**Background**
Biology laboratories grow cultures in conical flasks that must be kept warm and swirled for days. They need a benchtop shaking incubator: a heated cabinet with a flask platform that circles level. It stands on a 600 mm deep bench, under a shelf. The maker is a sheet-metal shop that builds laboratory equipment, 800 of these a year.

**Goals**
- Hold eight 1 L conical flasks (ISO 1773, 131 mm across, 220 mm tall) or three 2 L ones (166 mm across, 280 mm tall), up to 8 kg in all.
- Swirl them round a circle 14 to 20 mm across, at any speed from 50 to 250 rpm.
- Hold any temperature from 30 to 50 °C in a room at 18 to 22 °C.
- Let a 1 L flask in the back row be lifted out upright while the front row stays in place.
- Show the cultures over their full height from the front and both sides with the cabinet shut.
- Open and load by hand, with no pull above 30 N.

**Constraints**
- At most 800 mm wide, 600 mm deep and 750 mm high; at most 70 kg without flasks.
- It must not tip, however it is loaded and opened.
- The contents of a broken 2 L flask must not reach the drive or the electrics.
- Inside surfaces are wiped with 70% ethanol.
- Shaking and heating stop when the cabinet is opened. If temperature control fails, a separate device stops the heat until it is reset by hand.
- 230 V supply through an IEC 60320 C14 inlet; a USB type B socket for data; electrical safety to IEC 61010-1.
- The shop's deburring drum takes small parts only, so large panels are dressed by hand. It will keep at most three plastic moulds.

**Design reasoning**

**What the swirl does to everything else**

I choose a 16 mm circle, a throw of 8 mm, near the small end because force grows with throw. I design for 300 rpm and 10 kg to leave a margin. The acceleration is 31.4² × 0.008 = 7.9 m/s². The moving platform comes to about 11.5 kg, so with its load it pulls 21.5 × 7.9 = 170 N sideways, round and round.

The second load case is loading, not running: a full platform hanging out of the front.

**Getting the back row out**

With a fixed platform, a back flask must pass over the front ones, which takes 220 + 220 = 440 mm above the mat. Even at the 750 mm height limit only about 430 mm is there. A lid on top would open into the shelf. So the platform draws out of a front door.

Two-stage ball slides give 2 × 190 = 380 mm. With the platform at the front of its circle and the bars slid aside, a 1 L flask in the back row can then rise 135 mm under the upper panel. Its foot is at 327 mm above the bench and the holding bars end at 321, so it comes about 50 mm forward over them, still short of the front row, and goes on up past the panel.

Four 131 mm flasks abreast need 524 mm, so the tray is 526 wide and 390 deep. The drive lies under the chamber floor, and the air heater and mains parts lie above its ceiling. Both spaces are needed anyway, so the speed panel goes below the door and the temperature panel above it. A control column at the side would only add width.

**Three cranks under the table**

One central crank would need a separate guide to stop the table turning, and would carry all the tilt when the tray is out. Three equal cranks keep the table level and square by themselves. The front one is driven; the two at the rear idle.

Tray and load, about 15.5 kg, hang 300 mm ahead of the front crank pin. That is 152 N × 0.3 m = 46 N m. Over the 170 mm between front and rear pins it lifts each rear pin with about 135 N. Circlips, bearing cups and screwed well caps carry this lift down to the base.

The base is cast iron: a 290 × 260 × 10 mm bed with three bearing wells. A welded plate would need the same boring and more fitting. Casting gives the wells, motor pillars and useful weight in one piece. All wells are bored in one set-up. The cups' M5 screws pass through 6 mm holes in the 6 mm steel drive plate, so the cups can settle before they are tightened. The eccentrics are turned from C45 steel, with the pins cut in offset soft jaws so that all throws match.

**Speed and balance**

A bought 40 W, 1500 rpm brushless motor drives a 4 mm round belt. At the belt's centre the ratio is 154/34 = 4.5, which gives 331 rpm at rated speed. The motor's 0.25 N m needs 15 N of belt pull, and the stretched belt carries 30 N of tension. A slotted disc on an idle crank reports true speed, so belt slip is corrected.

A half-ring of 20 mm steel under the large pulley gives 132 kg mm, equal to 16.5 kg at 8 mm: the platform and half its load. Full or empty, 5 kg stays unbalanced, or 40 N at 300 rpm.

**Holding the tray and the glass**

A spring plunger locks the tray to the carrier. Its pin rides up a 30° ramp and drops into a conical bush. The 6° taper takes up the play and does not push itself out. The slides' own stop lies 1 mm further on, so only the lock sets the position.

Four foam-covered bars press on the flasks' cones, which also holds them down. Each bar slides in either of two heights of slot and is clamped by a knob at each end. The tray is steel so that magnetic tube racks hold on it.

The slots are in the tray's side plates, which are clear polycarbonate: steel ones would hide the lowest 132 mm of every flask, where the culture is. They are 5 mm thick. That bends about six times as far as 2 mm steel, but by estimate only some 2 mm under the whole sideways pull of 10 kg. The plates are cut away round the lock, which clamps on a 2 mm steel washer instead.

**Keeping a spill out of the drive**

Floor and back wall are one sheet of 1 mm stainless steel, with no seam in the corner between them. A 10 mm dam across the mouth holds 2.9 L. The table's four posts rise through welded collars 20 mm high, so a larger spill leaves at the front before it can reach the drive. There a rib and a foam strip lead drips past the lower circuit board. A post comes within 3 mm of its collar as it circles.

**Heat and safety**

The chamber's skin is about 1.5 m². At an assumed 5 W/m²K, holding 50 °C in an 18 °C room takes about 240 W. I fit 400 W for warming up. Two fans draw air up through the ceiling, over the element and down the back wall.

A 70 °C cut-out with manual reset sits in the same air, below the fans' 80 °C rating. A reed switch at the door stops motor, fans and heater. The cover, rear panel, heater and supply each have an earth lead.

**Windows, and what they cost in weight**

The panes are 6 mm toughened glass on foam tape. Acrylic could be cut on the shop's own laser, and the door pane would weigh 1.9 kg instead of about 4; the three panes together would save about 4 kg. But acrylic takes mild detergent only, and the brief asks for ethanol. Glass must be drilled before toughening, so the panes are bought ready drilled. Their holes must lie twice the thickness, 12 mm, from the edge, which makes the side panes 382 mm wide; at 371 mm only 6.5 would be left. The nuts on the studs are run up only until the steel strips touch the glass.

The pull tab is a folded piece, welded to the door's frame. Bent out of the window's own sheet, it would hide a patch 100 mm high.

**How 800 a year are made**

The case is 1.2 mm steel and the door 1.5 mm, laser-cut, folded and powder-coated; the case and the door's pull tab are spot-welded. Press tools have too few parts to serve. One bend radius per sheet, corner reliefs and flat laps suit the brake and the welder. Base, deck, liner, sides, cover, rear panel, door, hatch, air box, carrier and tray are too large for the drum, so their edges are brushed by hand.

There are two plastic moulds: one fascia serves both panels, and one knob serves both encoders. The mat, insulation and tapes are die-cut. Pulleys and cups are turned from bar, and the tray's side plates are milled. Motor, slides, bearings, glass panes, fans, heater, supply, relay, plunger and hinges are bought.

**Order of assembly**

1. Weld and coat the case; fit the feet and control panels.
2. Build the drive on its casting, bolt it in and close the hatch below.
3. Slide in the liner, seal it, then fit posts and side panes.
4. Fit the supply, fans and air box, then the rear panel, earth leads and cover.
5. Fit carrier, slides and tray, tightening the tray's side screws with the lock home.
6. Add the bars, gasket and glazed door; test.

**Check against the brief**

- Size: met. 699 mm over hinges and USB cap, 547 from knobs to inlet switch, 644 over screw heads.
- Mass: met by estimate, 63 kg.
- Flasks and load: met for three 2 L abreast (498 of 526 mm); designed for 10 kg. Two rows of four 1 L fit at their nominal 131 mm, but that leaves 2 mm for the tolerance of four flasks. It has to be checked in ISO 1773, and the tray widened if they can be larger. The bars' grip at 300 rpm is to be tested.
- Circle: met, 16 mm. Speed: the ratio allows 331 rpm; speed under load and steadiness at 50 rpm are to be tested.
- Temperature: power is sufficient by estimate; control and evenness are to be tested. At 30 °C in a 22 °C room the chamber loses only about 60 W (1.5 × 5 × 8). The fans bring 6 W, and what the motor adds through the floor is to be measured.
- Back row upright: met with the platform at the front of its circle, by 6 mm over the bars. Missed if it has stopped at the back, until the user draws it forward by hand. The instructions tell him or her to do that first; the cranks turn with the motor off, from dead centre only after a sideways push, and the pull it takes is to be tested against the 30 N. The buyer has yet to agree to this step; otherwise the speed disc needs a home mark, so that the motor stops the platform at the front. The model has none.
- View: missed in part. The windows span 161 to 493 mm above the bench, the flasks 192 to 472, and the tray's side plates are clear. But from the front the padded bars are in the way, a band 26 mm high. Can the buyer accept the band behind the bars and, from the sides, the patches 25 mm across behind their knobs? If not, another way to hold the flasks has to be worked out, which the model doesn't have.
- Pull: the door is met at about 22 N (25 N catch less 4 N of gasket, × 669/636). Slides and lock are to be tested.
- Tipping: met by estimate. The drawn-out tray, with 8 kg in its front row, and the open door with its glass give about 50 N m, against roughly 110 N m from the rest.
- Spill: the floor holds 2.9 L. Its sealed seams, and a flask broken on the drawn-out tray, are to be tested.
- Ethanol: met on the stainless steel and the glass. The powder coat and the tray's polycarbonate side plates are to be tested with it, the plates under the clamped knobs and the screw heads.
- Stop on opening, separate cut-out and IEC 61010-1: provided for, to be tested.
- Inlet and USB socket: met. Moulds: met, two.

Weak spots: the counterweight sits 80 mm ahead of the orbit's centre and about 140 mm below the tray, so some rocking and twisting remains for the base and feet to take. If a run at 300 rpm shows the cabinet creeping along the bench, the weight must be shared among the three cranks. Nothing returns the platform to one place; it stops anywhere on its circle. Hand brushing adds labour on twelve large panels.

design.py (build123d, millimetres) builds the pieces and their assembly, and ends with product, the parts list, where each made piece names the folder of its shop programs. Its other words: bodies: what moves as one, the first standing still; joins: how the copies of a body hold; joints: a tree, each at 0 in the pose drawn; stops: copies that meet at the end of a range; loops: pins that close a linkage; couples: gears, screws, belts and cables; order: each copy with the way it comes from, and how far; show: about six seconds of the product at work; bends: pressed aside as the other moves; carries: the load of its use; yearly: how many are made in a year; spec: the ratings, loads, sizes and flows of such a product; harnesses: wires and cables with their ends, holds and runs, cut to length. Part 1 of 3:

FILE: design.py
"""Benchtop orbital shaking incubator: 115 L chamber, 16 mm orbit, 30 to 300 rpm, 10 kg, 400 W of heat."""

from math import cos, radians, sin, tan

from build123d import *


# Case. Its panels share one origin: on the bench, under the middle of the chamber's mouth.
HALF, DEPTH, HEIGHT = 337.5, 486, 642
T, THIN, THICK = 1.2, 1, 2  # sheet gauges; their bends have an inside radius of one thickness
IN, BACK_IN = HALF - T, DEPTH - T
FLAT = IN - T  # the inner face of the flanges of a panel that lies between the sides; their bends begin T further in
FOOT_H, SILL, SEAM = 13, 108, 532
FLOOR, CEILING, LINER_Y, MOUTH = 122, 517, 464, 311.5  # the chamber
DAM_H, DAM_W = 10, 20  # across the mouth: behind it the floor holds 2.9 L
SPIGOT_D, SPIGOT_WALL, SPIGOT_H, SPIGOT_DROP = 40, 1.5, 23, 3  # collars round the posts, twice as high as the dam
HATCH, HATCH_Y, HATCH_LAP, HATCH_VENT_X, REAR_EASE = (590, 64), 30, 16, 165, 0.3
BASE_RIM, DECK_RIM, RIM_END = 35, 545, 466
VENT_Z, VENTS, VENT_SLOT, VENT_PITCH = (75, 563, 610), 20, (36, 4), 12
CORNER_R = 4  # of panes, tapes, foam and mat
LEDGE_W, LEDGE_H, LEDGE_L = 24, 20, 440
BEARER_W, BEARER_H, BEARER_L, BEARER_WALL, BEARER_Y = 40, 20, 660, 1.5, (100, 406)
CLINCH_M3, CLINCH_M4, CLINCH_M5, CLINCH_M6 = 4.2, 5.4, 6.4, 8.7  # holes for self-clinching nuts

# Door and windows
DOOR_FRONT, DOOR_BACK, DOOR_LOW, DOOR_HIGH = -20, -3, 111, 544
DOOR_T = 1.5  # its tab bears a push of 150 N
WINDOW_Z, WINDOW_H, WINDOW_R = 327, 332, 10
DOOR_WINDOW_W, SIDE_WINDOW_W, SIDE_WINDOW_Y = 572, 325, 213.5
TAB_H, TAB_END, TAB_ROOT, TAB_KNEE, TAB_TIP, TAB_OUT = 100, 334, 318, 312, 286, 22  # on the frame, clear of the window
PANE_T, TAPE_T, DOOR_PANE, SIDE_PANE = 6, 1, (640, 424), (SIDE_WINDOW_W + 57, WINDOW_H + 20)  # toughened: 12 from hole to edge
STUD_OUT, STUD_Z, STUD_HOLE, RETAINER, TAPE_MARGIN, TAPE_EASE = 13, 110, 7, (14, 300), (44, 18), 2
SEAL_W, SEAL_H, SEAL_T, SEAL_X, SEAL_LOW, SEAL_HIGH = 10, 14, 1.2, 317, 121, 525
# A foot, and a lip that leans toward the mouth, drawn free. The pane bends it back 2.5: 8 N all round, 4 N at the catch
SEAL_SECTION = ((-SEAL_W / 2, 0), (SEAL_W / 2, 0), (SEAL_W / 2, SEAL_T), (-4.5, SEAL_H), (-5.5, SEAL_H - 0.7), (3.5, SEAL_T), (-SEAL_W / 2, SEAL_T))
LONG_SEAL, SHORT_SEAL = 2 * SEAL_X, SEAL_HIGH - SEAL_LOW  # along the middle of the foot
LEAF_T, HINGE_Z, HINGE_PITCH, LEAF_HOLES = 2.5, (190, 464), 40, (15, -8.5)
CATCH_X, CATCH_PITCH, CATCH_H = 329, 50, -DOOR_FRONT - DOOR_T

# Fascias, each in its own frame: x across, y up the slope, z out of the face
SLOPE, FASCIA_H, FASCIA_D, FASCIA_WALL, FASCIA_R, DRAFT = 12, 98, 21.5, 3, 4, 1
CHIN = -28  # foot of the lower slope
PANEL_Y, OVERLAY, OVERLAY_R, FILM = 47, (644, 68), 6, 0.3
KEY_X, KEY_D = (165, 188), 18
EMBOSS, KEY_HOLE, KEY_H, KEY_TRAVEL, DIAL_HOLE, BUSH_HOLE = 0.4, 19, 11.5, 0.3, 10, 7.5
RIB_Y, RIB_T, DRIP_SEAL, DRIP_T, DRIP_GAP = 87, 1.5, (660, 8), 2, 1.4  # a rib on a foam strip leads drips past the board
DISPLAY_X, DISPLAY, DISPLAY_R, LENS_RIM = 230, (52, 23), 2, 2
DIAL_X, DIAL_D, DIAL_H, DIAL_Z = 280, 21, 14, 23
DIAL_WALL, HUB_WALL, SHAFT_D, SHAFT_FLAT, DIAL_PUSH = 2, 1.2, 6, 4.5, 0.5  # for a 6 mm D shaft
BOARD, BOARD_X, BOARD_T, BOARD_TOP, BOARD_PITCH, BOARD_HOLE = (164, 70), 228, 1.6, 10, (76, 58), 3.2
ENCODER_H = 6.5
GLAND_LOW, GLAND_WALL, GLAND_LEAD, GLAND_ANGLE, GLAND_R = BOARD_TOP + ENCODER_H + 0.5, 1.5, 1, 20, 0.5  # lead-in to ISO 3601-2
RING_Z = FASCIA_D - FILM - GLAND_LEAD - 0.5  # the O-ring lies just past the lead-in, squeezed 25% on the encoder's bush; the overlay shuts it in
BOSS_X, PLUG_WINDOW = (-320, -105, 105, 320), (140, 46)

# Drive, measured from the underside of its casting, below the centre of the platform's orbit
THROW, ORBIT_Y = 8, 241
CRANK_XY = ((0, -80), (-110, 90), (110, 90))
BED, BED_Y, BED_T, BED_R, CAST_DRAFT, CAST_R = (290, 260), 12, 10, 15, 2, 4
WELL_D, WELL_H, WELL_FLOOR, WELL_HOLE, PILLAR_D, MOTOR_HOLE = 54, 40, 8, 25, 20, 76
BEARING_D, JOURNAL_D, PIN_D, WIDE, NARROW = 32, 15, 12, 10, 9  # bearings 6201 on the pins, 6002 atop the wells
LOWER_D, LOWER_W, RELIEF_D = 28, 8, 29.5  # bearing 6001, which drops through the upper seat to its own
SEAT_D, LOWER_SEAT_D, LEAD_IN = BEARING_D - 0.02, LOWER_D - 0.02, 0.5  # seats N7, as the load runs round the outer rings
FIT, TAIL_D, TAIL_TOP = 0.01, PIN_D - 0.03, WELL_FLOOR + LOWER_W + 1  # shafts k6; the tail is f7, and slips into the lower bearing with retaining compound
SHOULDER_D, COLLAR_D, NECK_D, NECK_HOLE = 19, 34, 16, 16.5
SHAFT_END, COLLAR_LOW, COLLAR_TOP, PIN_LOW, PIN_END = 4, 42, 56, 66, 80
CLIP_T, CLIP_GROOVE = 1.1, {12: 11.5, 15: 14.3}  # DIN 471
COLLAR_SCREWS, COLLAR_THREAD = ((-9, -7), (-9, 7)), 8
CAP_PITCH, CAP_HOLE, CAP_T, CUP_D, CUP_LIP, CUP_PCD = 43, 27, 1.5, 55, 2, 43
PLATE, PLATE_T, PLATE_Z, POST_XY, POST_H = (310, 250), 6, PIN_LOW + WIDE, (140, 105), 50
PULLEY_D, PINION_D, PULLEY_LOW, PULLEY_H, RIM, GROOVE_W, BELT_D = 150, 30, 46, 14, 3, 5, 4  # across the grooves' roots; 4.5 to 1
REGISTER, PINION_HUB, PINION_HUB_H = (COLLAR_D + 0.1, COLLAR_TOP - PULLEY_LOW), 22, 10
WEIGHT_R, WEIGHT_T, WEIGHT_SCREWS = (31, 109), 20, ((-45, -32), (-45, 32))  # 132 kg mm: the platform and half its load, 16.5 kg, at the throw
DISC_D, DISC_SLOTS, DISC_SLOT = 80, 24, (7, 3)
MOTOR_Y, MOTOR_PCD, MOTOR_PLATE, MOTOR_PLATE_T, MOTOR_SHAFT, PILLAR_X = 90, 48, (134, 66), 3, 8, 55
SENSOR_XY, SENSOR_PITCH, SENSOR_PILLAR_D = (110, 39), 16, 26
PLATE_WINDOW, PLATE_WINDOW_Y, WASHER_T = (140, 130), 30, 1.6

# Platform, measured from the bench under its middle
TRAY_W, TRAY_D, TRAY_TOP, TRAY_LOW, TRAY_T, MAT_T = 526, 390, 190, 152, 1.5, 2
MAT, MAT_HOLE = (TRAY_W - 2, TRAY_D - 8), 20
MAT_HOLES = [(a * x, b * y) for x in (62, 105, 228) for y in (18, 143) for a in (-1, 1) for b in (-1, 1)]
CHEEK_T, CHEEK_TOP, CHEEK_NOSE, NOSE_Z = 5, 324, 12, (231, 250)
LOCK_CUT = (-148, 183)  # the cheeks' lower front corner is cut away to here, so that the lock clamps on steel and a spanner reaches it
SLOT_Z, SLOT_FRONT, SLOT_BACK, SLOT_W = (308, 266), (-187, -166), 183, 6.5
BAR_D, BAR_THREAD, SLEEVE_D, SLEEVE_BORE, SLEEVE_L, BAR_Y = 12, 16, 26, 11.6, TRAY_W - 4, (-161, -21, 53, 155)
BAR_PLAY = 0.5  # between the cheeks, which the knobs draw in
BAR_L = TRAY_W - BAR_PLAY
SLIDE_L, SLIDE_T, SLIDE_Z, SLIDE_Y, SLIDE_PITCH = 350, 13.1, 169, 22, 140  # a 12.7 slide takes a side space of 12.7 to 13.5
STAGE, OVERRUN = 190, 1  # the travel of each of its two stages, and on past home, so that the lock alone locates the tray
CARRIER_HALF, CARRIER_T, CARRIER_R, CARRIER_WINDOW = TRAY_W / 2 - TRAY_T - SLIDE_T, 4, 5, (180, 150)
CARRIER_Y = (-168, 195)  # its front leaves room for fingers behind the tray's lip
CARRIER_LIP, CARRIER_LIP_H = 212, 19
LOCK_Y, LOCK_PIN, LOCK_THREAD, LOCK_STROKE, LOCK_TAPER = -164, 6, 15, 6, 6  # the taper, a side, locks itself and leaves no play
BUSH_D, BUSH_L, RAMP_Y, RAMP_L, RAMP_ANGLE = 10, 8, -175.5, 16, 30
CONE, LARGE, SMALL = 16, (166, 280, 50, 25), (131, 220, 42, 20)  # ISO 1773 flasks, 2 L and 1 L: across, high, neck, heel
LARGE_XY = ((-172, -91), (-4, -91))
SMALL_XY = ((152, -110), *((131.2 * (k - 1.5), 104) for k in range(4)))

# Top housing
DECK_TOP = CEILING + T
BOX_HALF, BOX_Y, BOX_H, BOX_FLANGE, CUTOUT_XY = 170, (160, 460), 70, 18, (-75, 250)
FOAM_T, BACK_FOAM, TOP_FOAM, FOAM_WINDOW = 12, (600, 370), (336, 296), (40, 60)
FAN_XY, FAN_PITCH, INTAKES, INTAKE_SLOT, INTAKE_PITCH = ((-75, 230), (75, 230)), 82.5, 8, (72, 6), 9
OUTLET_Y, OUTLETS, OUTLET_SLOT, OUTLET_PITCH = 438, 26, (36, 6), 12
HEATER_Y, HEATER_LEGS, HEATER_PITCH, CUTOUT_PITCH = 335, 30, 58, 28
REST_X, REST_W, REST_FOOT, REST_SLOT, NOTCH_D = 288, 56, 22, (41, 9), 16
LOOM_X, LOOM_Y, MOUNT_H, LUG_T, M4_NUT_H = 322, 473, 4.5, 0.8, 3.2
SUPPLY_PITCH, RELAY_PITCH, INLET_CUT, INLET_PITCH = 55, 47.6, (48, 28), 40
SHELF, SHELF_H, SHELF_FOOT = (90, 80), 16, 24

UP, DOWN, FRONT, BACK, RIGHT, LEFT = Rot(), Rot(180, 0, 0), Rot(90, 0, 0), Rot(-90, 0, 0), Rot(0, 90, 0), Rot(0, -90, 0)
ON_FACE = (Align.CENTER, Align.CENTER, Align.MIN)
LEAN = tan(radians(SLOPE))
BROW = HEIGHT - FASCIA_H * cos(radians(SLOPE))
BASE_TOP, BEARER_TOP, BOX_TOP = FOOT_H + T, FOOT_H + T + BEARER_H, DECK_TOP + BOX_H

# Frames of the sub-assemblies
LOWER, UPPER = FASCIAS = [Pos(0, y, z) * Rot(90 - SLOPE, 0, 0) for y, z in ((CHIN, FOOT_H), (0, BROW))]
DOOR_GLASS = Pos(0, DOOR_FRONT + DOOR_T, WINDOW_Z) * Rot(90, 180, 0)
SIDE_GLASS = [Pos(s * IN, SIDE_WINDOW_Y, WINDOW_Z) * Rot(90, -s * 90, 0) for s in (-1, 1)]
HINGES = [Pos(-HALF - LEAF_T, DOOR_BACK / 2, z) for z in HINGE_Z]
DRIVE = Pos(0, ORBIT_Y, BASE_TOP)
CRANKS = [DRIVE * Pos(x, y) * Rot(0, 0, -90) for x, y in CRANK_XY]
PINS = [crank * Pos(THROW, 0, PIN_LOW) for crank in CRANKS]
MOTOR = DRIVE * Pos(0, MOTOR_Y, WELL_H)
TABLE = DRIVE * Pos(0, -THROW, PLATE_Z)
PLATFORM = Pos(0, ORBIT_Y - THROW)
CARRIER_Z = TABLE.position.Z + PLATE_T + POST_H
SLIDES = [PLATFORM * Pos(s * CARRIER_HALF, SLIDE_Y, SLIDE_Z) * Rot(0, 90 - s * 90, 0) for s in (-1, 1)]
LOCK = Pos(TRAY_W / 2 + THICK, LOCK_Y, SLIDE_Z) * RIGHT
BUSH = Pos(CARRIER_HALF, LOCK_Y, SLIDE_Z) * RIGHT
BARS = [PLATFORM * Pos(0, y, SLOT_Z[0]) * RIGHT for y in BAR_Y]
FLASKS = [PLATFORM * Pos(x, y, TRAY_TOP + MAT_T) for x, y in LARGE_XY + SMALL_XY]
FANS = [Pos(x, y, DECK_TOP) for x, y in FAN_XY]
HEATER = Pos(-BOX_HALF + THIN, HEATER_Y, DECK_TOP + BOX_H / 2)
REST = HEATER * Pos(REST_X, 0, BOX_H / 2 - THIN)
NOTCH = Pos(0, BOX_Y[0], DECK_TOP) * FRONT
CUTOUT = Pos(*CUTOUT_XY, BOX_TOP)
PROBE = Pos(FAN_XY[1][0], BOX_Y[0], BOX_TOP - 25) * FRONT
SUPPLY, RELAY, EARTH = Pos(-270, 130, DECK_TOP + SHELF_H), Pos(-290, 300, DECK_TOP), Pos(-305, 420, CEILING)
LUG = EARTH * Pos(0, 0, T + LUG_T + M4_NUT_H)
INLET = Pos(-250, DEPTH, 590) * BACK
USB = Pos(HALF, 60, 581) * RIGHT
REED = Pos(60, 0, 536) * FRONT
CATCH = Pos(CATCH_X, 0, WINDOW_Z) * FRONT
GASKET = Pos(0, 0, (SEAL_LOW + SEAL_HIGH) / 2) * FRONT
LOOM_HOLE = Pos(LOOM_X, LOOM_Y, DECK_TOP)

# Earth tabs: two pairs bond the screwed-on panels to the deck, and the last two take the heater's and the supply's leads
TAB_L = 12
EARTH_TABS = (("Deck-1", Pos(-215, 450, DECK_TOP)), ("Rear panel-1", Pos(-170, BACK_IN, 615) * FRONT),
              ("Deck-1", Pos(-180, 75, DECK_TOP)), ("Cover-1", Pos(-80, 90, HEIGHT - T) * DOWN),
              ("Deck-1", Pos(-212, 270, DECK_TOP)), ("Deck-1", Pos(-322, 250, DECK_TOP) * Rot(0, 0, 90)))

# Cable tie mounts, by name: the panel that each sticks to, and its place, x along the wires
ACROSS, ALONG = Rot(), Rot(0, 0, 90)
MOUNTS = {
    "rear bearer": ("Bearer-2", Pos(280, BEARER_Y[1], BEARER_TOP) * ALONG),
    "motor 1": ("Bearer-2", Pos(70, BEARER_Y[1], BEARER_TOP) * ACROSS),
    "motor 2": ("Bearer-2", Pos(200, BEARER_Y[1], BEARER_TOP) * ACROSS),
    "tacho": ("Base-1", Pos(200, 280, BASE_TOP) * ACROSS),
    "base": ("Base-1", Pos(270, 210, BASE_TOP) * ALONG),
    "front bearer": ("Bearer-1", Pos(220, BEARER_Y[0] - 8, BEARER_TOP) * ALONG),
    "liner high": ("Liner-1", Pos(LOOM_X, LINER_Y + THIN, 420) * BACK * ALONG),
    "liner low": ("Liner-1", Pos(LOOM_X, LINER_Y + THIN, 180) * BACK * ALONG),
    **{name: ("Deck-1", Pos(x, y, DECK_TOP) * heading) for name, x, y, heading in (
        ("supply", -205, 170, ALONG), ("left", -150, 110, ACROSS), ("air box", 0, 190, ALONG), ("middle", 45, 110, ACROSS), ("right", 140, 130, ACROSS),
        ("board", 205, 105, ALONG), ("side", 260, 200, ALONG), ("corner", 315, 420, ALONG), ("inlet", -240, 395, ALONG), ("mains", -250, 265, ALONG))},
}

# Fasteners: each place is the face under the head, z pointing out of the hole
FEET = [Pos(x, y, FOOT_H) * DOWN for x in (-324, 324) for y in (10, 466)]
TOP_SCREWS = [Pos(x, 47, HEIGHT) for x in (-270, -90, 90, 270)]
SIDE_SCREWS = [Pos(-HALF, 475, 588) * LEFT, Pos(HALF, 475, 588) * RIGHT]
REAR_SCREWS = [Pos(x, DEPTH, z) * BACK for z in (FOOT_H + 13, CEILING + 13) for x in (-290, 0, 290)]
FLOOR_SCREWS = [Pos(x, y, FLOOR) for x in (-321, 321) for y in (DEPTH / 2 - 190, DEPTH / 2 + 190)]
LINER_SCREWS = [Pos(x, LOOM_Y, DECK_TOP) for x in (-150, 150)]
BOX_SCREWS = [Pos(s * (BOX_HALF + 11), y, DECK_TOP + THIN) for s in (-1, 1) for y in (BOX_Y[0] + 30, BOX_Y[1] - 30)]
HINGE_SCREWS = [hinge * Pos(0, y, s * HINGE_PITCH / 2) * LEFT for y in LEAF_HOLES for hinge in HINGES for s in (-1, 1)]
CATCH_SCREWS = [CATCH * Pos(0, s * CATCH_PITCH / 2, 3) for s in (-1, 1)]
FAN_SCREWS = [fan * corner * Pos(0, 0, -T) * DOWN for fan in FANS for corner in GridLocations(FAN_PITCH, FAN_PITCH, 2, 2)]
SUPPLY_SCREWS = [SUPPLY * Pos(0, s * SUPPLY_PITCH / 2, -T) * DOWN for s in (-1, 1)]
SHELF_HOLES = [Pos(0, s * (SHELF[1] / 2 + SHELF_FOOT - 7), T - SHELF_H) for s in (-1, 1)]
SHELF_SCREWS = [SUPPLY * hole for hole in SHELF_HOLES]
HATCH_HOLES = list(GridLocations(280, HATCH[1] + HATCH_LAP, 3, 2))
HATCH_SCREWS = [Pos(0, HATCH_Y, FOOT_H - T) * hole * DOWN for hole in HATCH_HOLES]
RELAY_SCREWS = [RELAY * Pos(0, s * RELAY_PITCH / 2, 3) for s in (-1, 1)]
HEATER_SCREWS = [HEATER * Pos(-THIN, s * HEATER_PITCH / 2) * LEFT for s in (-1, 1)]
CUTOUT_SCREWS = [CUTOUT * Pos(0, s * CUTOUT_PITCH / 2, 0.6) for s in (-1, 1)]
REST_HOLES = [Pos(REST_FOOT - 9, s * (REST_W / 2 - 10), THIN) for s in (-1, 1)]
INLET_SCREWS = [INLET * Pos(0, s * INLET_PITCH / 2, 3) for s in (-1, 1)]
FASCIA_SCREWS = [Pos(x, PANEL_Y, -T) * DOWN for x in BOSS_X]
BOARD_HOLES = list(GridLocations(*BOARD_PITCH, 3, 2))
BOARD_SEAT = Pos(BOARD_X, PANEL_Y, BOARD_TOP - BOARD_T)
BED_SCREWS = [Pos(s * x, y, -T) * DOWN for x, y in ((125, -100), (60, 125)) for s in (-1, 1)]  # beside the bearers
CAP_SCREWS = [Pos(x + s * CAP_PITCH / 2, y, WELL_H + CAP_T) for x, y in CRANK_XY for s in (-1, 1)]
CUP_HOLES = list(PolarLocations(CUP_PCD / 2, 3, 90))
CUP_SCREWS = [Pos(x, y, PLATE_T) * hole for x, y in CRANK_XY for hole in CUP_HOLES]
SET_SCREW = Pos(PINION_HUB / 2, 0, PULLEY_H + PINION_HUB_H / 2) * RIGHT
PILLAR_SCREWS = [Pos(s * PILLAR_X, MOTOR_Y, WELL_H + MOTOR_PLATE_T) for s in (-1, 1)]
SENSOR_SCREWS = [Pos(*SENSOR_XY, WELL_H + 3) * Pos(s * SENSOR_PITCH / 2, 0) for s in (-1, 1)]
BED_THREADS = ((CAP_SCREWS, 4, 10), (PILLAR_SCREWS, 6, 14), (SENSOR_SCREWS, 3, 8))  # places, size, depth
MOTOR_SCREWS = list(PolarLocations(MOTOR_PCD / 2, 4, 45))
POSTS = list(GridLocations(2 * POST_XY[0], 2 * POST_XY[1], 2, 2))
BAR_ENDS = [Pos(0, 0, -BAR_L / 2) * DOWN, Pos(0, 0, BAR_L / 2)]
SLIDE_HOLES = [Pos(0, k * SLIDE_PITCH) for k in (-1, 0, 1)]
SLIDE_LINE = [Pos(0, SLIDE_Y, SLIDE_Z) * hole * RIGHT for hole in SLIDE_HOLES]


def studs(width):
    """The four weld studs round a window, in the frame of its pane."""
    return list(GridLocations(width + 2 * STUD_OUT, 2 * STUD_Z, 2, 2))


def within(frame, places):
    return [frame * place for place in places]


def behind(places, grip):
    """Where the nuts of these screws sit, on the far side of the grip."""
    return [place * Pos(0, 0, -grip) * DOWN for place in places]


# Features that several pieces use
def folded(plane, span, t, *corners, radius=None):
    """Sheet t thick, lying to the left of a line through the corners, bent at each of them."""
    radii = ((radius or t) + t, radius or t)
    line, across = [Vector(corner) for corner in corners], Vector(*map(abs, plane.z_dir))
    lefts = [Vector(0, 0, 1).cross(b - a).normalized() for a, b in zip(line, line[1:])]
    inner = [p + (a + b) * t / (1 + a.dot(b)) for p, a, b in zip(line, lefts[:1] + lefts, lefts + lefts[-1:])]
    with BuildSketch(Plane(across * span[0], plane.x_dir, plane.z_dir)) as section:
        Polygon(*line, *inner[::-1], align=None)
        for p, q, a, b in zip(line[1:], inner[1:], lefts, lefts[1:]):
            for corner, r in zip((p, q), radii if a.cross(b).Z > 0 else radii[::-1]):
                fillet(section.vertices().sort_by_distance(corner)[0], r)
    extrude(section.sketch, span[1] - span[0], dir=across)


def block(xs, ys, zs, mode=Mode.ADD):
    with Locations((sum(xs) / 2, sum(ys) / 2, sum(zs) / 2)):
        Box(*(abs(b - a) for a, b in (xs, ys, zs)), mode=mode)


def rod(d, low, high, at=(0, 0), mode=Mode.ADD):
    with Locations((*at, low)):
        Cylinder(d / 2, high - low, align=ON_FACE, mode=mode)


def seat(d, low, high, at=(0, 0)):
    """A bearing's bore, with a lead-in at its top."""
    rod(d, low, high, at, Mode.SUBTRACT)
    with Locations((*at, high - LEAD_IN)):
        Cone(d / 2, d / 2 + LEAD_IN, LEAD_IN, align=ON_FACE, mode=Mode.SUBTRACT)


def turned(*profile):
    with BuildSketch(Plane.XZ) as section:
        Polygon(*profile, align=None)
    revolve(section.sketch, Axis.Z)


def pierce(places, d, depth=5):
    with Locations(*places):
        Hole(d / 2, depth)


def opening(place, size, r, depth=4):
    with BuildSketch(Plane(place)) as outline:
        RectangleRounded(*size, r)
    extrude(outline.sketch, depth, both=True, mode=Mode.SUBTRACT)


def hexagon(af, low, high, mode=Mode.ADD):
    with BuildSketch(Plane.XY.offset(low)) as outline:
        RegularPolygon(af / 2, 6, major_radius=False)
    extrude(outline.sketch, high - low, mode=mode)


# The case: coated steel, spot-welded
def make_base():
    with BuildPart() as base:
        folded(Plane.YZ, (-FLAT + T, FLAT - T), T, (15, SILL), (CHIN + (SILL - FOOT_H) * LEAN, SILL), (CHIN, FOOT_H), (BACK_IN, FOOT_H), (BACK_IN, BASE_RIM))
        folded(Plane.XZ, (-20, RIM_END), T, (-IN, BASE_RIM), (-IN, FOOT_H), (IN, FOOT_H), (IN, BASE_RIM))
        opening(LOWER * BOARD_SEAT, PLUG_WINDOW, 6, 12)
        pierce(within(LOWER, FASCIA_SCREWS), 4.5)
        pierce(within(DRIVE, BED_SCREWS), 6.6)
        pierce(FEET, CLINCH_M5)
        opening(Pos(0, HATCH_Y, FOOT_H), HATCH, 10)
        pierce(REAR_SCREWS[:3] + HATCH_SCREWS, CLINCH_M4)
    return base.part


def make_hatch():
    """Under the front of the base: the way to the lower panel's screws and plugs, and to the belt."""
    with BuildPart() as hatch:
        with BuildSketch():
            RectangleRounded(HATCH[0] + HATCH_LAP, HATCH[1] + 2 * HATCH_LAP, CORNER_R)
            with Locations((HATCH_VENT_X, 0)), GridLocations(VENT_PITCH, 0, VENTS, 1):  # air in for the motor, and the buzzer's sound out
                SlotOverall(*VENT_SLOT, rotation=90, mode=Mode.SUBTRACT)
        extrude(amount=T)
        pierce(HATCH_HOLES, 4.5)
    return hatch.part


def make_side(hand):
    with BuildPart() as side:
        with BuildSketch(Plane.YZ.offset(hand * (IN + T / 2))):
            Polygon((CHIN, FOOT_H), (DEPTH, FOOT_H), (DEPTH, SEAM), (0, SEAM), (0, CEILING), (2 * T, CEILING), (2 * T, SILL + 1), (CHIN + (SILL + 1 - FOOT_H) * LEAN, SILL + 1), align=None)
        extrude(amount=T / 2, both=True)
        post = [(hand * MOUTH, 0), (hand * HALF, 0), (hand * HALF, 10)]
        folded(Plane.XY, (DOOR_LOW, CEILING - 2), T, *post[::hand])
        for z in (SILL + 1, CEILING - 2):  # bend reliefs
            block((hand * IN, hand * HALF), (0, 3 * T), (z, z + 2), Mode.SUBTRACT)
        opening(SIDE_GLASS[hand > 0], (SIDE_WINDOW_W, WINDOW_H), WINDOW_R)
        pierce(CATCH_SCREWS if hand > 0 else HINGE_SCREWS[:4], CLINCH_M3)
    return side.part


def make_left_side():
    return make_side(-1)


def make_right_side():
    return make_side(1)


def make_deck():
    """The chamber's ceiling; its front rises to carry the upper fascia and the cover."""
    top, bay = HEIGHT - T, ((0, BROW), (0, CEILING), (BACK_IN, CEILING), (BACK_IN, CEILING + 23))
    with BuildPart() as deck:
        folded(Plane.YZ, (-FLAT + T, FLAT - T), T, ((top - 8 - BROW) * LEAN, top - 8), *bay)
        folded(Plane.YZ, (-295, 295), T, (60, top), ((top - BROW) * LEAN, top), *bay)
        folded(Plane.XZ, (6, RIM_END), T, (-IN, DECK_RIM), (-IN, CEILING), (IN, CEILING), (IN, DECK_RIM))
        opening(UPPER * BOARD_SEAT, PLUG_WINDOW, 6, 12)
        with BuildSketch(Plane.XY.offset(CEILING)):
            with Locations(*FAN_XY):  # air in, through slots that a finger can't enter
                with GridLocations(INTAKE_PITCH, 0, INTAKES, 1):
                    SlotOverall(*INTAKE_SLOT, rotation=90)
            with Locations((0, OUTLET_Y)):  # air out, down the back wall
                with GridLocations(OUTLET_PITCH, 0, OUTLETS, 1):
                    SlotOverall(*OUTLET_SLOT, rotation=90)
        extrude(amount=T, mode=Mode.SUBTRACT)
        pierce([EARTH], 4)
        pierce(TOP_SCREWS + REAR_SCREWS[3:] + BOX_SCREWS + SHELF_SCREWS + RELAY_SCREWS, CLINCH_M4)
        pierce(within(UPPER, FASCIA_SCREWS) + LINER_SCREWS, 4.5)
        pierce(FAN_SCREWS, 5)
        pierce([REED], 8.2)
        pierce([LOOM_HOLE], 10)
    return deck.part


def make_ledge():
    with BuildPart() as ledge:
        folded(Plane.XZ, (-LEDGE_L / 2, LEDGE_L / 2), T, (0, -LEDGE_H), (0, 0), (-LEDGE_W, 0))
        pierce(within(Pos(-IN, -DEPTH / 2, -FLOOR), FLOOR_SCREWS[2:]), CLINCH_M4)
    return ledge.part


def make_bearer():
    with BuildPart() as bearer:
        with BuildSketch(Plane.YZ):
            RectangleRounded(BEARER_W, BEARER_H, 2 * BEARER_WALL)
            offset(amount=-BEARER_WALL, mode=Mode.SUBTRACT)
        extrude(amount=BEARER_L / 2, both=True)
    return bearer.part


def make_cover():
    with BuildPart() as cover:
        folded(Plane.XZ, (0, DEPTH), T, (HALF, SEAM), (HALF, HEIGHT), (-HALF, HEIGHT), (-HALF, SEAM))
        with BuildSketch(Plane.YZ):
            edge = (HEIGHT - BROW) * LEAN
            Polygon((0, BROW), (edge, HEIGHT - 4), (edge, HEIGHT), (0, HEIGHT), align=None)
        extrude(amount=HALF, both=True, mode=Mode.SUBTRACT)
        pierce(TOP_SCREWS + SIDE_SCREWS, 4.5)
        pierce([USB], 20.2)
    return cover.part


def make_rear_panel():
    x = IN - REAR_EASE
    with BuildPart() as panel:
        folded(Plane.XY, (FOOT_H, HEIGHT - 2 * T), T, (x, RIM_END + 1), (x, DEPTH), (-x, DEPTH), (-x, RIM_END + 1))
        with BuildSketch(Plane.XZ.offset(-DEPTH)):
            with Locations(*[(0, z) for z in VENT_Z]):  # vents for the motor and the supply
                with GridLocations(VENT_PITCH, 0, VENTS, 1):
                    SlotOverall(*VENT_SLOT, rotation=90)
        extrude(amount=T, mode=Mode.SUBTRACT)
        opening(INLET, INLET_CUT, 2)
        pierce(INLET_SCREWS, CLINCH_M3)
        pierce(REAR_SCREWS, 4.5)
        pierce(SIDE_SCREWS, CLINCH_M4)
    return panel.part


def make_liner():
    """Floor and back wall of the chamber, in one stainless sheet."""
    dam = FLOOR + DAM_H
    pan = ((LINER_Y, FLOOR), (DAM_W + DAM_H, FLOOR), (DAM_W, dam))
    with BuildPart() as liner:
        folded(Plane.YZ, (-MOUTH + 0.5, MOUTH - 0.5), THIN, (BACK_IN - 4, CEILING), (LINER_Y, CEILING), *pan, (0, dam), (0, SILL + 0.5))
        folded(Plane.YZ, (-IN + 0.5, IN - 0.5), THIN, (LINER_Y, CEILING - 3), *pan, (2.5, dam))
        pierce(within(Pos(0, ORBIT_Y, FLOOR), POSTS), SPIGOT_D + 0.2)
        pierce(FLOOR_SCREWS, 4.5)
        pierce(LINER_SCREWS, CLINCH_M4)
    return liner.part


def make_floor_collar():
    """Welded tight into the floor, round a post. The carrier passes 4 above it as its roof."""
    with BuildPart() as collar:
        Cylinder(SPIGOT_D / 2, SPIGOT_H)
        Hole(SPIGOT_D / 2 - SPIGOT_WALL)
    return collar.part


def make_supply_shelf():
    """Holds the supply off the chamber's warm ceiling."""
    y, out, foot = SHELF[1] / 2, SHELF[1] / 2 + SHELF_FOOT, T - SHELF_H
    with BuildPart() as shelf:
        folded(Plane.YZ, (-SHELF[0] / 2, SHELF[0] / 2), T, (out, foot), (y, foot), (y, 0), (-y, 0), (-y, foot), (-out, foot))
        pierce(GridLocations(0, SUPPLY_PITCH, 1, 2), 3.4)
        pierce(SHELF_HOLES, 4.5)
    return shelf.part


def make_air_box():
    foot, out = DECK_TOP + THIN, BOX_HALF + BOX_FLANGE
    with BuildPart() as box:
        folded(Plane.XZ, (BOX_Y[0] + 2, BOX_Y[1] - 2), THIN, (out, foot), (BOX_HALF, foot), (BOX_HALF, BOX_TOP), (-BOX_HALF, BOX_TOP), (-BOX_HALF, foot), (-out, foot))
        folded(Plane.YZ, (-BOX_HALF + 2, BOX_HALF - 2), THIN, (BOX_Y[1], DECK_TOP), (BOX_Y[1], BOX_TOP), (BOX_Y[0], BOX_TOP), (BOX_Y[0], DECK_TOP))
        for s in (-1, 1):  # the walls close the corners
            block((s * BOX_HALF, s * (BOX_HALF - THIN)), BOX_Y, (foot + 2, BOX_TOP - 2))
        for ys in ((BOX_Y[0], BOX_Y[0] + THIN), (BOX_Y[1] - THIN, BOX_Y[1])):
            block((-BOX_HALF + THIN + 0.3, BOX_HALF - THIN - 0.3), ys, (DECK_TOP, BOX_TOP - 2))
        pierce([NOTCH], NOTCH_D)  # the fans' leads
        pierce([HEATER * Pos(0, s * HEATER_LEGS / 2) * LEFT for s in (-1, 1)], 14)
        pierce([HEATER * LEFT], 10)  # the heater's earth tab
        pierce([CUTOUT], 16.5)  # the cut-out's cap stands in the air that the fans blow
        pierce(BOX_SCREWS + HEATER_SCREWS, 4.5)
        pierce(CUTOUT_SCREWS, CLINCH_M3)
        pierce(within(REST, REST_HOLES), 3.4)
        pierce([PROBE], CLINCH_M6)
    return box.part


def make_heater_rest():
    """Carries the heater's free end, and lets it grow."""
    with BuildPart() as rest:
        folded(Plane.XZ, (-REST_W / 2, REST_W / 2), THIN, (REST_FOOT, 0), (0, 0), (0, -BOX_H / 2 - 10))
        with BuildSketch(Plane.YZ):
            with Locations((0, THIN - BOX_H / 2)):
                SlotOverall(*REST_SLOT)
        extrude(amount=THIN, mode=Mode.SUBTRACT)
        pierce(REST_HOLES, CLINCH_M3)
    return rest.part


def make_back_insulation():
    with BuildPart() as slab:
        with BuildSketch():
            RectangleRounded(*BACK_FOAM, CORNER_R)
        extrude(amount=FOAM_T)
    return slab.part


def make_top_insulation():
    with BuildPart() as slab:
        with BuildSketch():
            RectangleRounded(*TOP_FOAM, CORNER_R)
            with Locations(*[(s * CUTOUT_XY[0], CUTOUT_XY[1] - sum(BOX_Y) / 2) for s in (-1, 1)]):
                RectangleRounded(*FOAM_WINDOW, CORNER_R, mode=Mode.SUBTRACT)
        extrude(amount=FOAM_T)
    return slab.part


# Door and windows
def make_door():
    front = DOOR_FRONT
    with BuildPart() as door:
        folded(Plane.XY, (DOOR_LOW + 2 * DOOR_T, DOOR_HIGH - 2 * DOOR_T), DOOR_T, (-HALF, DOOR_BACK), (-HALF, front), (HALF, front), (HALF, DOOR_BACK))
        folded(Plane.YZ, (-HALF + 2 * DOOR_T, HALF - 2 * DOOR_T), DOOR_T, (DOOR_BACK, DOOR_HIGH), (front, DOOR_HIGH), (front, DOOR_LOW), (DOOR_BACK, DOOR_LOW))
        for s in (-1, 1):  # the side flanges close the corners
            block((s * (HALF - DOOR_T), s * HALF), (front + 2 * DOOR_T, DOOR_BACK), (DOOR_LOW, DOOR_HIGH))
        with BuildSketch(Plane.XZ.offset(-front)):
            with Locations((0, WINDOW_Z)):
                RectangleRounded(DOOR_WINDOW_W, WINDOW_H, WINDOW_R)
        extrude(amount=-DOOR_T, mode=Mode.SUBTRACT)
        pierce(HINGE_SCREWS[4:], CLINCH_M3)
    return door.part


def make_pull_tab():
    """Its foot lies on the front of the door's frame."""
    out, foot = DOOR_FRONT - TAB_OUT, DOOR_FRONT - DOOR_T
    with BuildPart() as pull:
        folded(Plane.XY, (WINDOW_Z - TAB_H / 2, WINDOW_Z + TAB_H / 2), DOOR_T, (TAB_TIP, out), (TAB_KNEE, out), (TAB_ROOT, foot), (TAB_END, foot))
        fillet(pull.edges().filter_by(Axis.Y), 5)
    return pull.part


def make_pane(size, width):
    with BuildPart() as pane:
        with BuildSketch():
            RectangleRounded(*size, CORNER_R)
        extrude(amount=PANE_T)
        pierce(studs(width), STUD_HOLE, 2 * PANE_T)  # the studs must not touch the glass
    return pane.part


def make_door_pane():
    return make_pane(DOOR_PANE, DOOR_WINDOW_W)


def make_side_pane():
    return make_pane(SIDE_PANE, SIDE_WINDOW_W)


def make_tape(width):
    with BuildPart() as tape:
        with BuildSketch():
            RectangleRounded(width + TAPE_MARGIN[0], WINDOW_H + TAPE_MARGIN[1], CORNER_R)
            RectangleRounded(width + TAPE_EASE, WINDOW_H + TAPE_EASE, WINDOW_R, mode=Mode.SUBTRACT)
        extrude(amount=TAPE_T)
        pierce(studs(width), STUD_HOLE)
    return tape.part


def make_door_tape():
    return make_tape(DOOR_WINDOW_W)


def make_side_tape():
    return make_tape(SIDE_WINDOW_W)


def make_retainer():
    with BuildPart() as strip:
        with BuildSketch():
            RectangleRounded(*RETAINER, 3)
        extrude(amount=T)
        pierce(GridLocations(0, 2 * STUD_Z, 1, 2), 4.5)
    return strip.part


def make_seal(length):
    with BuildPart() as seal:
        with BuildSketch(Plane.YZ):
            Polygon(*SEAL_SECTION, align=None)
        extrude(amount=length / 2 + SEAL_W, both=True)
        for s in (-1, 1):  # mitred, so that the lip runs on round the corners
            split(bisect_by=Plane((s * length / 2, 0, 0), z_dir=(s, -1, 0)), keep=Keep.BOTTOM)
    return seal.part


def make_long_seal():
    return make_seal(LONG_SEAL)


def make_short_seal():
    return make_seal(SHORT_SEAL)


# Control panels
def gland():
    """The bore for the encoder's O-ring. Its mouth, under the overlay, is wider than the free ring."""
    r, mouth = DIAL_HOLE / 2, FASCIA_D - FILM
    lead_in = ((r, mouth - GLAND_LEAD), (r + GLAND_LEAD * tan(radians(GLAND_ANGLE)), mouth))
    with BuildPart() as bore:
        with BuildSketch(Plane.XZ) as section:
            Polygon((0, GLAND_LOW), (r, GLAND_LOW), *lead_in, (r + GLAND_WALL, mouth), (r + GLAND_WALL, FASCIA_D), (0, FASCIA_D), align=None)
            fillet([section.vertices().sort_by_distance(corner)[0] for corner in lead_in], GLAND_R)
        revolve(axis=Axis.Z)
    return Pos(DIAL_X, PANEL_Y) * bore.part


def make_fascia():
    inside = FASCIA_D - FASCIA_WALL
    with BuildPart() as fascia:
        for wall, mode in ((0, Mode.ADD), (FASCIA_WALL, Mode.SUBTRACT)):
            with BuildPart(mode=mode) as body:
                for z in (0, FASCIA_D - wall):  # its top wall lies level on the slope
                    inset = wall + z * tan(radians(DRAFT))
                    with BuildSketch(Plane(origin=(0, inset, z))):
                        Rectangle(2 * (HALF - inset), FASCIA_H - inset - wall - z * LEAN, align=(Align.CENTER, Align.MIN))
                loft(ruled=True)
                fillet(body.edges().filter_by_position(Axis.Z, 1, FASCIA_D + 1), FASCIA_R - wall)
        for places, foot, d, pilot in ((FASCIA_SCREWS, 0, 7, 2.8), (within(BOARD_SEAT, BOARD_HOLES), BOARD_TOP, 6, 2.3)):  # screw bosses
            with Locations(*[(place.position.X, place.position.Y, foot) for place in places]):
                Cone(d / 2, d / 2 + (inside - foot) * tan(radians(DRAFT)), inside - foot, align=ON_FACE)
                Cone(pilot / 2, pilot / 2 - (inside - foot) * tan(radians(DRAFT / 2)), inside - foot, align=ON_FACE, mode=Mode.SUBTRACT)
        with Locations((DIAL_X, PANEL_Y, GLAND_LOW)):  # a collar lengthens the O-ring's seat
            collar = DIAL_HOLE / 2 + GLAND_WALL
            Cone(collar, collar + (inside - GLAND_LOW) * tan(radians(DRAFT)), inside - GLAND_LOW, align=ON_FACE)
        roots = fascia.edges().filter_by_position(Axis.Z, inside - 0.1, inside + 0.1)
        fillet([edge for edge in roots if edge.is_closed and edge.radius > 3], 0.8)
        with BuildSketch(Plane.YZ):  # the drip rib
            tip, root = RIB_T / 2, RIB_T / 2 + inside * tan(radians(DRAFT / 2))
            Polygon((RIB_Y - tip, DRIP_GAP), (RIB_Y + tip, DRIP_GAP), (RIB_Y + root, inside), (RIB_Y - root, inside), align=None)
        extrude(amount=HALF - FASCIA_WALL / 2, both=True)
        opening(Pos(0, PANEL_Y, FASCIA_D), [size + 4 for size in OVERLAY], OVERLAY_R + 2, FILM)
        opening(Pos(DISPLAY_X, PANEL_Y, FASCIA_D), [size + 2 * LENS_RIM + 0.6 for size in DISPLAY], 2, FILM + THIN)
        opening(Pos(DISPLAY_X, PANEL_Y, FASCIA_D), DISPLAY, 1)
        pierce([Pos(x, PANEL_Y, FASCIA_D) for x in KEY_X], KEY_HOLE)
        add(gland(), mode=Mode.SUBTRACT)
    return fascia.part


def make_overlay():
    with BuildPart() as overlay:
        with BuildSketch():
            RectangleRounded(*OVERLAY, OVERLAY_R)
        extrude(amount=FILM)
        opening(Pos(DISPLAY_X, 0), DISPLAY, DISPLAY_R)
        for z, mode in ((FILM, Mode.ADD), (0, Mode.SUBTRACT)):  # the keys are embossed in the unbroken film
            with Locations(*[(x, 0, z) for x in KEY_X]):
                Cone(KEY_D / 2, KEY_D / 2 - EMBOSS, EMBOSS, align=ON_FACE, mode=mode)
        pierce([Pos(DIAL_X, 0)], BUSH_HOLE)
    return overlay.part


def make_drip_seal():
    with BuildPart() as seal:
        with BuildSketch():
            RectangleRounded(*DRIP_SEAL, 2)
        extrude(amount=DRIP_T)
    return seal.part


def make_lens():
    with BuildPart() as lens:
        with BuildSketch():
            RectangleRounded(*[size + 2 * LENS_RIM for size in DISPLAY], 2)
        extrude(amount=THIN)
    return lens.part


def make_dial():
    hollow = DIAL_H - DIAL_WALL
    with BuildPart() as dial:
        Cone(DIAL_D / 2, DIAL_D / 2 - 0.5, DIAL_H, align=ON_FACE)
        fillet(dial.edges().sort_by(Axis.Z)[-1], 1.5)
        Cone(DIAL_D / 2 - DIAL_WALL, DIAL_D / 2 - DIAL_WALL - 0.5, hollow, align=ON_FACE, mode=Mode.SUBTRACT)
        with BuildSketch():  # the hub follows the shaft's flat
            Circle(SHAFT_D / 2 + HUB_WALL)
            split(bisect_by=Plane.YZ.offset(SHAFT_FLAT - SHAFT_D / 2 + HUB_WALL), keep=Keep.BOTTOM)
        extrude(amount=hollow, taper=-DRAFT / 2)
        fillet(dial.edges().filter_by_position(Axis.Z, hollow - 0.1, hollow + 0.1), 0.6)
        for play, depth, taper in ((0.2, hollow / 2, DRAFT), (-0.02, hollow, 0)):  # a lead-in, then the grip
            with BuildSketch():
                Circle(SHAFT_D / 2 + play)
                split(bisect_by=Plane.YZ.offset(SHAFT_FLAT - SHAFT_D / 2 + play), keep=Keep.BOTTOM)
            extrude(amount=depth, taper=taper, mode=Mode.SUBTRACT)
        with Locations((SHAFT_FLAT - SHAFT_D / 2 + 0.3, 0, hollow / 2)), GridLocations(0, 3, 1, 2):  # crush ribs, from 0.1 to 0.3 into the flat
            Cone(0.4, 0.6, hollow / 2, align=ON_FACE)
    return dial.part


def make_board():
    """The outline that the heater board and the shaker board share."""
    with BuildPart() as board:
        Box(*BOARD, BOARD_T, align=ON_FACE)
        pierce(BOARD_HOLES, BOARD_HOLE)
        pierce([Pos(DIAL_X - BOARD_X, s * 5.6) for s in (-1, 1)], 2.6)  # the encoder's lugs
    return board.part


# Triple-eccentric drive
def make_drive_base(stock=0):
    """With stock on its machined faces, this is the casting."""
    rise = WELL_H + stock - BED_T
    with BuildPart() as bed:
        with BuildSketch(Plane(origin=(0, BED_Y, -stock))):
            RectangleRounded(*[size + 2 * stock * tan(radians(CAST_DRAFT)) for size in BED], BED_R)
        extrude(amount=BED_T + stock, taper=CAST_DRAFT)
        with Locations((0, MOTOR_Y, -stock)):
            Cone(MOTOR_HOLE / 2 - stock * tan(radians(CAST_DRAFT)), MOTOR_HOLE / 2 + BED_T * tan(radians(CAST_DRAFT)), BED_T + stock, align=ON_FACE, mode=Mode.SUBTRACT)
        for places, d in ((CRANK_XY, WELL_D), (((-PILLAR_X, MOTOR_Y), (PILLAR_X, MOTOR_Y)), PILLAR_D), ((SENSOR_XY,), SENSOR_PILLAR_D)):
            with Locations(*[(x, y, BED_T) for x, y in places]):
                Cone(d / 2 + (WELL_H - BED_T) * tan(radians(CAST_DRAFT)), d / 2 - stock * tan(radians(CAST_DRAFT)), rise, align=ON_FACE)
        roots = [edge for edge in bed.edges().filter_by_position(Axis.Z, BED_T - 0.1, BED_T + 0.1) if edge.is_closed and edge.radius < WELL_D / 2 + 2]
        fillet(roots, CAST_R)
        if stock:  # the wells are cast hollow, to keep their walls even
            with Locations(*[(x, y, -stock) for x, y in CRANK_XY]):
                Cone(WELL_HOLE / 2 - 2, WELL_HOLE / 2, WELL_H + 2 * stock, align=ON_FACE, mode=Mode.SUBTRACT)
        else:
            for at in CRANK_XY:
                rod(WELL_HOLE, 0, WELL_FLOOR, at, Mode.SUBTRACT)
                rod(RELIEF_D, WELL_FLOOR + LOWER_W, WELL_H, at, Mode.SUBTRACT)
                seat(LOWER_SEAT_D, WELL_FLOOR, WELL_FLOOR + LOWER_W, at)
                seat(SEAT_D, WELL_H - NARROW, WELL_H, at)
            pierce(BED_SCREWS, 6, BED_T + T)
            for places, d, depth in BED_THREADS:
                pierce([Pos(place.position.X, place.position.Y, WELL_H) for place in places], d, depth)
    return bed.part


def make_eccentric():
    top = PIN_LOW + WIDE
    with BuildPart() as shaft:
        rod(JOURNAL_D + FIT, TAIL_TOP, WELL_H)
        chamfer(shaft.edges().sort_by(Axis.Z)[0], LEAD_IN)
        rod(TAIL_D, SHAFT_END, TAIL_TOP)
        rod(SHOULDER_D, WELL_H, COLLAR_LOW)
        rod(COLLAR_D, COLLAR_LOW, COLLAR_TOP)
        rod(NECK_D, COLLAR_TOP, PIN_LOW, (THROW, 0))
        rod(PIN_D + FIT, PIN_LOW, PIN_END, (THROW, 0))
        chamfer([shaft.edges().sort_by(Axis.Z)[k] for k in (0, -1)], LEAD_IN)
        for d, low, at in ((JOURNAL_D, WELL_H - NARROW - CLIP_T, (0, 0)), (PIN_D, top, (THROW, 0))):
            rod(d + 1, low, low + CLIP_T, at, Mode.SUBTRACT)
            rod(CLIP_GROOVE[d], low, low + CLIP_T, at)
        pierce([Pos(x, y, COLLAR_TOP) for x, y in COLLAR_SCREWS], 4, COLLAR_THREAD)
    return shaft.part


def make_well_cap():
    with BuildPart() as cap:
        Cylinder(WELL_D / 2, CAP_T, align=ON_FACE)
        Hole(CAP_HOLE / 2)
        pierce(GridLocations(CAP_PITCH, 0, 2, 1), 4.5)
    return cap.part


def make_bearing_cup():
    with BuildPart() as cup:
        rod(CUP_D, -CUP_LIP, WIDE)
        chamfer(cup.edges().filter_by(GeomType.CIRCLE), 0.5)
        seat(SEAT_D, 0, WIDE)
        Hole(CAP_HOLE / 2)
        pierce(CUP_HOLES, 5, WIDE)
    return cup.part


def sheave(d):
    """A disc with a round-bottomed groove for the belt, d across its root."""
    with BuildSketch(Plane.XZ) as section:
        Rectangle(d / 2 + RIM, PULLEY_H, align=Align.MIN)
        with Locations((d / 2 + GROOVE_W, PULLEY_H / 2)):
            SlotOverall(2 * GROOVE_W, GROOVE_W, mode=Mode.SUBTRACT)
    revolve(section.sketch, Axis.Z)


def make_pulley():
    with BuildPart() as pulley:
        sheave(PULLEY_D)
        rod(REGISTER[0], 0, REGISTER[1], mode=Mode.SUBTRACT)
        pierce([Pos(THROW, 0)], NECK_HOLE, PULLEY_H)  # keys it to the crank pin, so that the weight stays opposite
        pierce([Pos(*at) for at in COLLAR_SCREWS], 4.5, PULLEY_H)
        pierce([Pos(*at) for at in WEIGHT_SCREWS], 6.6, PULLEY_H)
    return pulley.part


def make_motor_pulley():
    top = PULLEY_H + PINION_HUB_H
    with BuildPart() as pulley:
        sheave(PINION_D)
        rod(PINION_HUB, PULLEY_H, top)
        Hole(MOTOR_SHAFT / 2)
        pierce([SET_SCREW], 4, PINION_HUB / 2)
    return pulley.part


def make_counterweight():
    with BuildPart() as weight:
        with BuildSketch() as outline:
            Circle(WEIGHT_R[1])
            Circle(WEIGHT_R[0], mode=Mode.SUBTRACT)
            split(bisect_by=Plane.YZ, keep=Keep.BOTTOM)
            fillet(outline.vertices(), 3)
        extrude(amount=WEIGHT_T)
        pierce([Pos(*at) for at in WEIGHT_SCREWS], 6, WEIGHT_T)
    return weight.part


def make_tacho_disc():
    with BuildPart() as disc:
        with BuildSketch():
            Circle(DISC_D / 2)
            with PolarLocations(DISC_D / 2 - 6, DISC_SLOTS):
                SlotOverall(*DISC_SLOT, mode=Mode.SUBTRACT)
        extrude(amount=THIN)
        pierce([Pos(THROW, 0)], NECK_HOLE)
        pierce([Pos(*at) for at in COLLAR_SCREWS], 4.5)
    return disc.part


def make_motor_plate():
    with BuildPart() as plate:
        with BuildSketch():
            RectangleRounded(*MOTOR_PLATE, 6)
            with GridLocations(2 * PILLAR_X, 0, 2, 1):  # slots set the belt's tension
                SlotCenterToCenter(8, 6.6, rotation=90, mode=Mode.SUBTRACT)
        extrude(amount=MOTOR_PLATE_T)
        Hole(11)
        pierce(MOTOR_SCREWS, 4.5)
    return plate.part


def make_drive_plate():
    with BuildPart() as plate:
        with BuildSketch():
            RectangleRounded(*PLATE, 15)
            with Locations((0, PLATE_WINDOW_Y)):
                RectangleRounded(*PLATE_WINDOW, 20, mode=Mode.SUBTRACT)
        extrude(amount=PLATE_T)
        pierce([Pos(*at) for at in CRANK_XY], CAP_HOLE, PLATE_T)
        pierce(CUP_SCREWS, 6, PLATE_T)  # the cups float until the three cranks are in line
        pierce(POSTS, 6, PLATE_T)
    return plate.part

# Platform
def make_carrier():
    low, top, (front, back) = CARRIER_Z, SLIDE_Z + 15, CARRIER_Y
    deck, bend, ramp = low + CARRIER_T, CARRIER_R + CARRIER_T + 1, radians(RAMP_ANGLE)
    with BuildPart() as carrier:
        folded(Plane.XZ, (front + bend, back - bend), CARRIER_T, (-CARRIER_HALF, top), (-CARRIER_HALF, low), (CARRIER_HALF, low), (CARRIER_HALF, top), radius=CARRIER_R)
        folded(Plane.YZ, (-CARRIER_LIP, CARRIER_LIP), CARRIER_T, (back, deck - CARRIER_LIP_H), (back, deck), (front, deck), (front, deck - CARRIER_LIP_H), radius=CARRIER_R)
        # the ramp lifts the lock's pin as the tray comes home
        folded(Plane.XY, (low + bend, top), CARRIER_T, (CARRIER_HALF - RAMP_L * sin(ramp), RAMP_Y - RAMP_L * cos(ramp)), (CARRIER_HALF, RAMP_Y), (CARRIER_HALF, 0), radius=CARRIER_R)
        opening(Pos(0, 0, deck), CARRIER_WINDOW, 20)  # a hand wipes the floor through it
        pierce(within(Pos(0, 0, low), POSTS), 6.6)
        pierce(SLIDE_LINE, 4.5, TRAY_W)
        pierce([BUSH], BUSH_D)
    return carrier.part


def make_tray():
    """Steel, for the magnets of tube racks, which stand in the mat's holes."""
    x, y = TRAY_W / 2, TRAY_D / 2
    with BuildPart() as tray:
        folded(Plane.XZ, (-y + 3 * TRAY_T, y - 2 * TRAY_T), TRAY_T, (x, TRAY_LOW), (x, TRAY_TOP), (-x, TRAY_TOP), (-x, TRAY_LOW))
        folded(Plane.YZ, (-x + 3 * TRAY_T, x - 3 * TRAY_T), TRAY_T, (0, TRAY_TOP), (-y, TRAY_TOP), (-y, TRAY_LOW))
        folded(Plane.YZ, (-230, 230), TRAY_T, (y + 1, TRAY_TOP - 18), (y + 1, TRAY_TOP), (-10, TRAY_TOP))
        block((-x, x), (-y, -y + TRAY_T), (TRAY_LOW, TRAY_TOP - 3 * TRAY_T))  # the lip runs from cheek to cheek
        pierce(SLIDE_LINE, 5, TRAY_W)  # these screws are tightened with the lock home
        pierce([LOCK], 10.2)
    return tray.part


def make_cheek():
    y, nose, (lock_y, lock_z) = TRAY_D / 2, -TRAY_D / 2 - CHEEK_NOSE, LOCK_CUT
    with BuildPart() as cheek:
        with BuildSketch(Plane.YZ) as outline:
            Polygon((lock_y, TRAY_LOW), (y, TRAY_LOW), (y, CHEEK_TOP), (nose, CHEEK_TOP), (nose, NOSE_Z[1]), (-y, NOSE_Z[0]), (-y, lock_z), (lock_y, lock_z), align=None)
            fillet(outline.vertices(), 6)
            for front, z in zip(SLOT_FRONT, SLOT_Z):
                SlotCenterPoint(((front + SLOT_BACK) / 2, z), (SLOT_BACK, z), SLOT_W, mode=Mode.SUBTRACT)
        extrude(amount=CHEEK_T / 2, both=True)
        pierce(SLIDE_LINE, 5)
    return cheek.part


def make_mat():
    with BuildPart() as mat:
        with BuildSketch():
            RectangleRounded(*MAT, CORNER_R)
            with Locations(*MAT_HOLES):
                Circle(MAT_HOLE / 2, mode=Mode.SUBTRACT)
        extrude(amount=MAT_T)
    return mat.part


def make_bar():
    with BuildPart() as bar:
        Cylinder(BAR_D / 2, BAR_L)
        pierce(BAR_ENDS, 6, BAR_THREAD)
    return bar.part


def make_sleeve():
    with BuildPart() as sleeve:
        Cylinder(SLEEVE_D / 2, SLEEVE_L)
        Hole(SLEEVE_BORE / 2)
    return sleeve.part


# Bought parts
def make_screw(d, length, head_d, head_h, domed=True):
    with BuildPart() as screw:
        rod(head_d, 0, head_h)
        chamfer(screw.edges().sort_by(Axis.Z)[-1], head_h * (0.6 if domed else 0.1))
        rod(d, -length, 0)
        hexagon(0.6 * d, head_h / 2, head_h, Mode.SUBTRACT)
    return screw.part


def button(d, length):  # ISO 7380
    return make_screw(d, length, *{3: (5.7, 1.65), 4: (7.6, 2.2), 6: (10.5, 3.3)}[d])


def cap_screw(d, length):  # ISO 4762
    return make_screw(d, length, {3: 5.5, 5: 8.5, 6: 10}[d], d, domed=False)


def tapping(d, length):
    return make_screw(d, length, 1.9 * d, 0.83 * d)


def make_hinge_screw():  # ISO 10642
    with BuildPart() as screw:
        turned((0, 0), (0, -6), (1.5, -6), (1.5, -1.86), (3.36, 0))
    return screw.part


def make_set_screw():  # ISO 4026
    with BuildPart() as screw:
        turned((0, 0), (0, -8), (1.5, -8), (2, -7.5), (2, 0))
    return screw.part


def make_nut(d, af, height):
    with BuildPart() as nut:
        hexagon(af, 0, height)
        Hole(d / 2)
    return nut.part
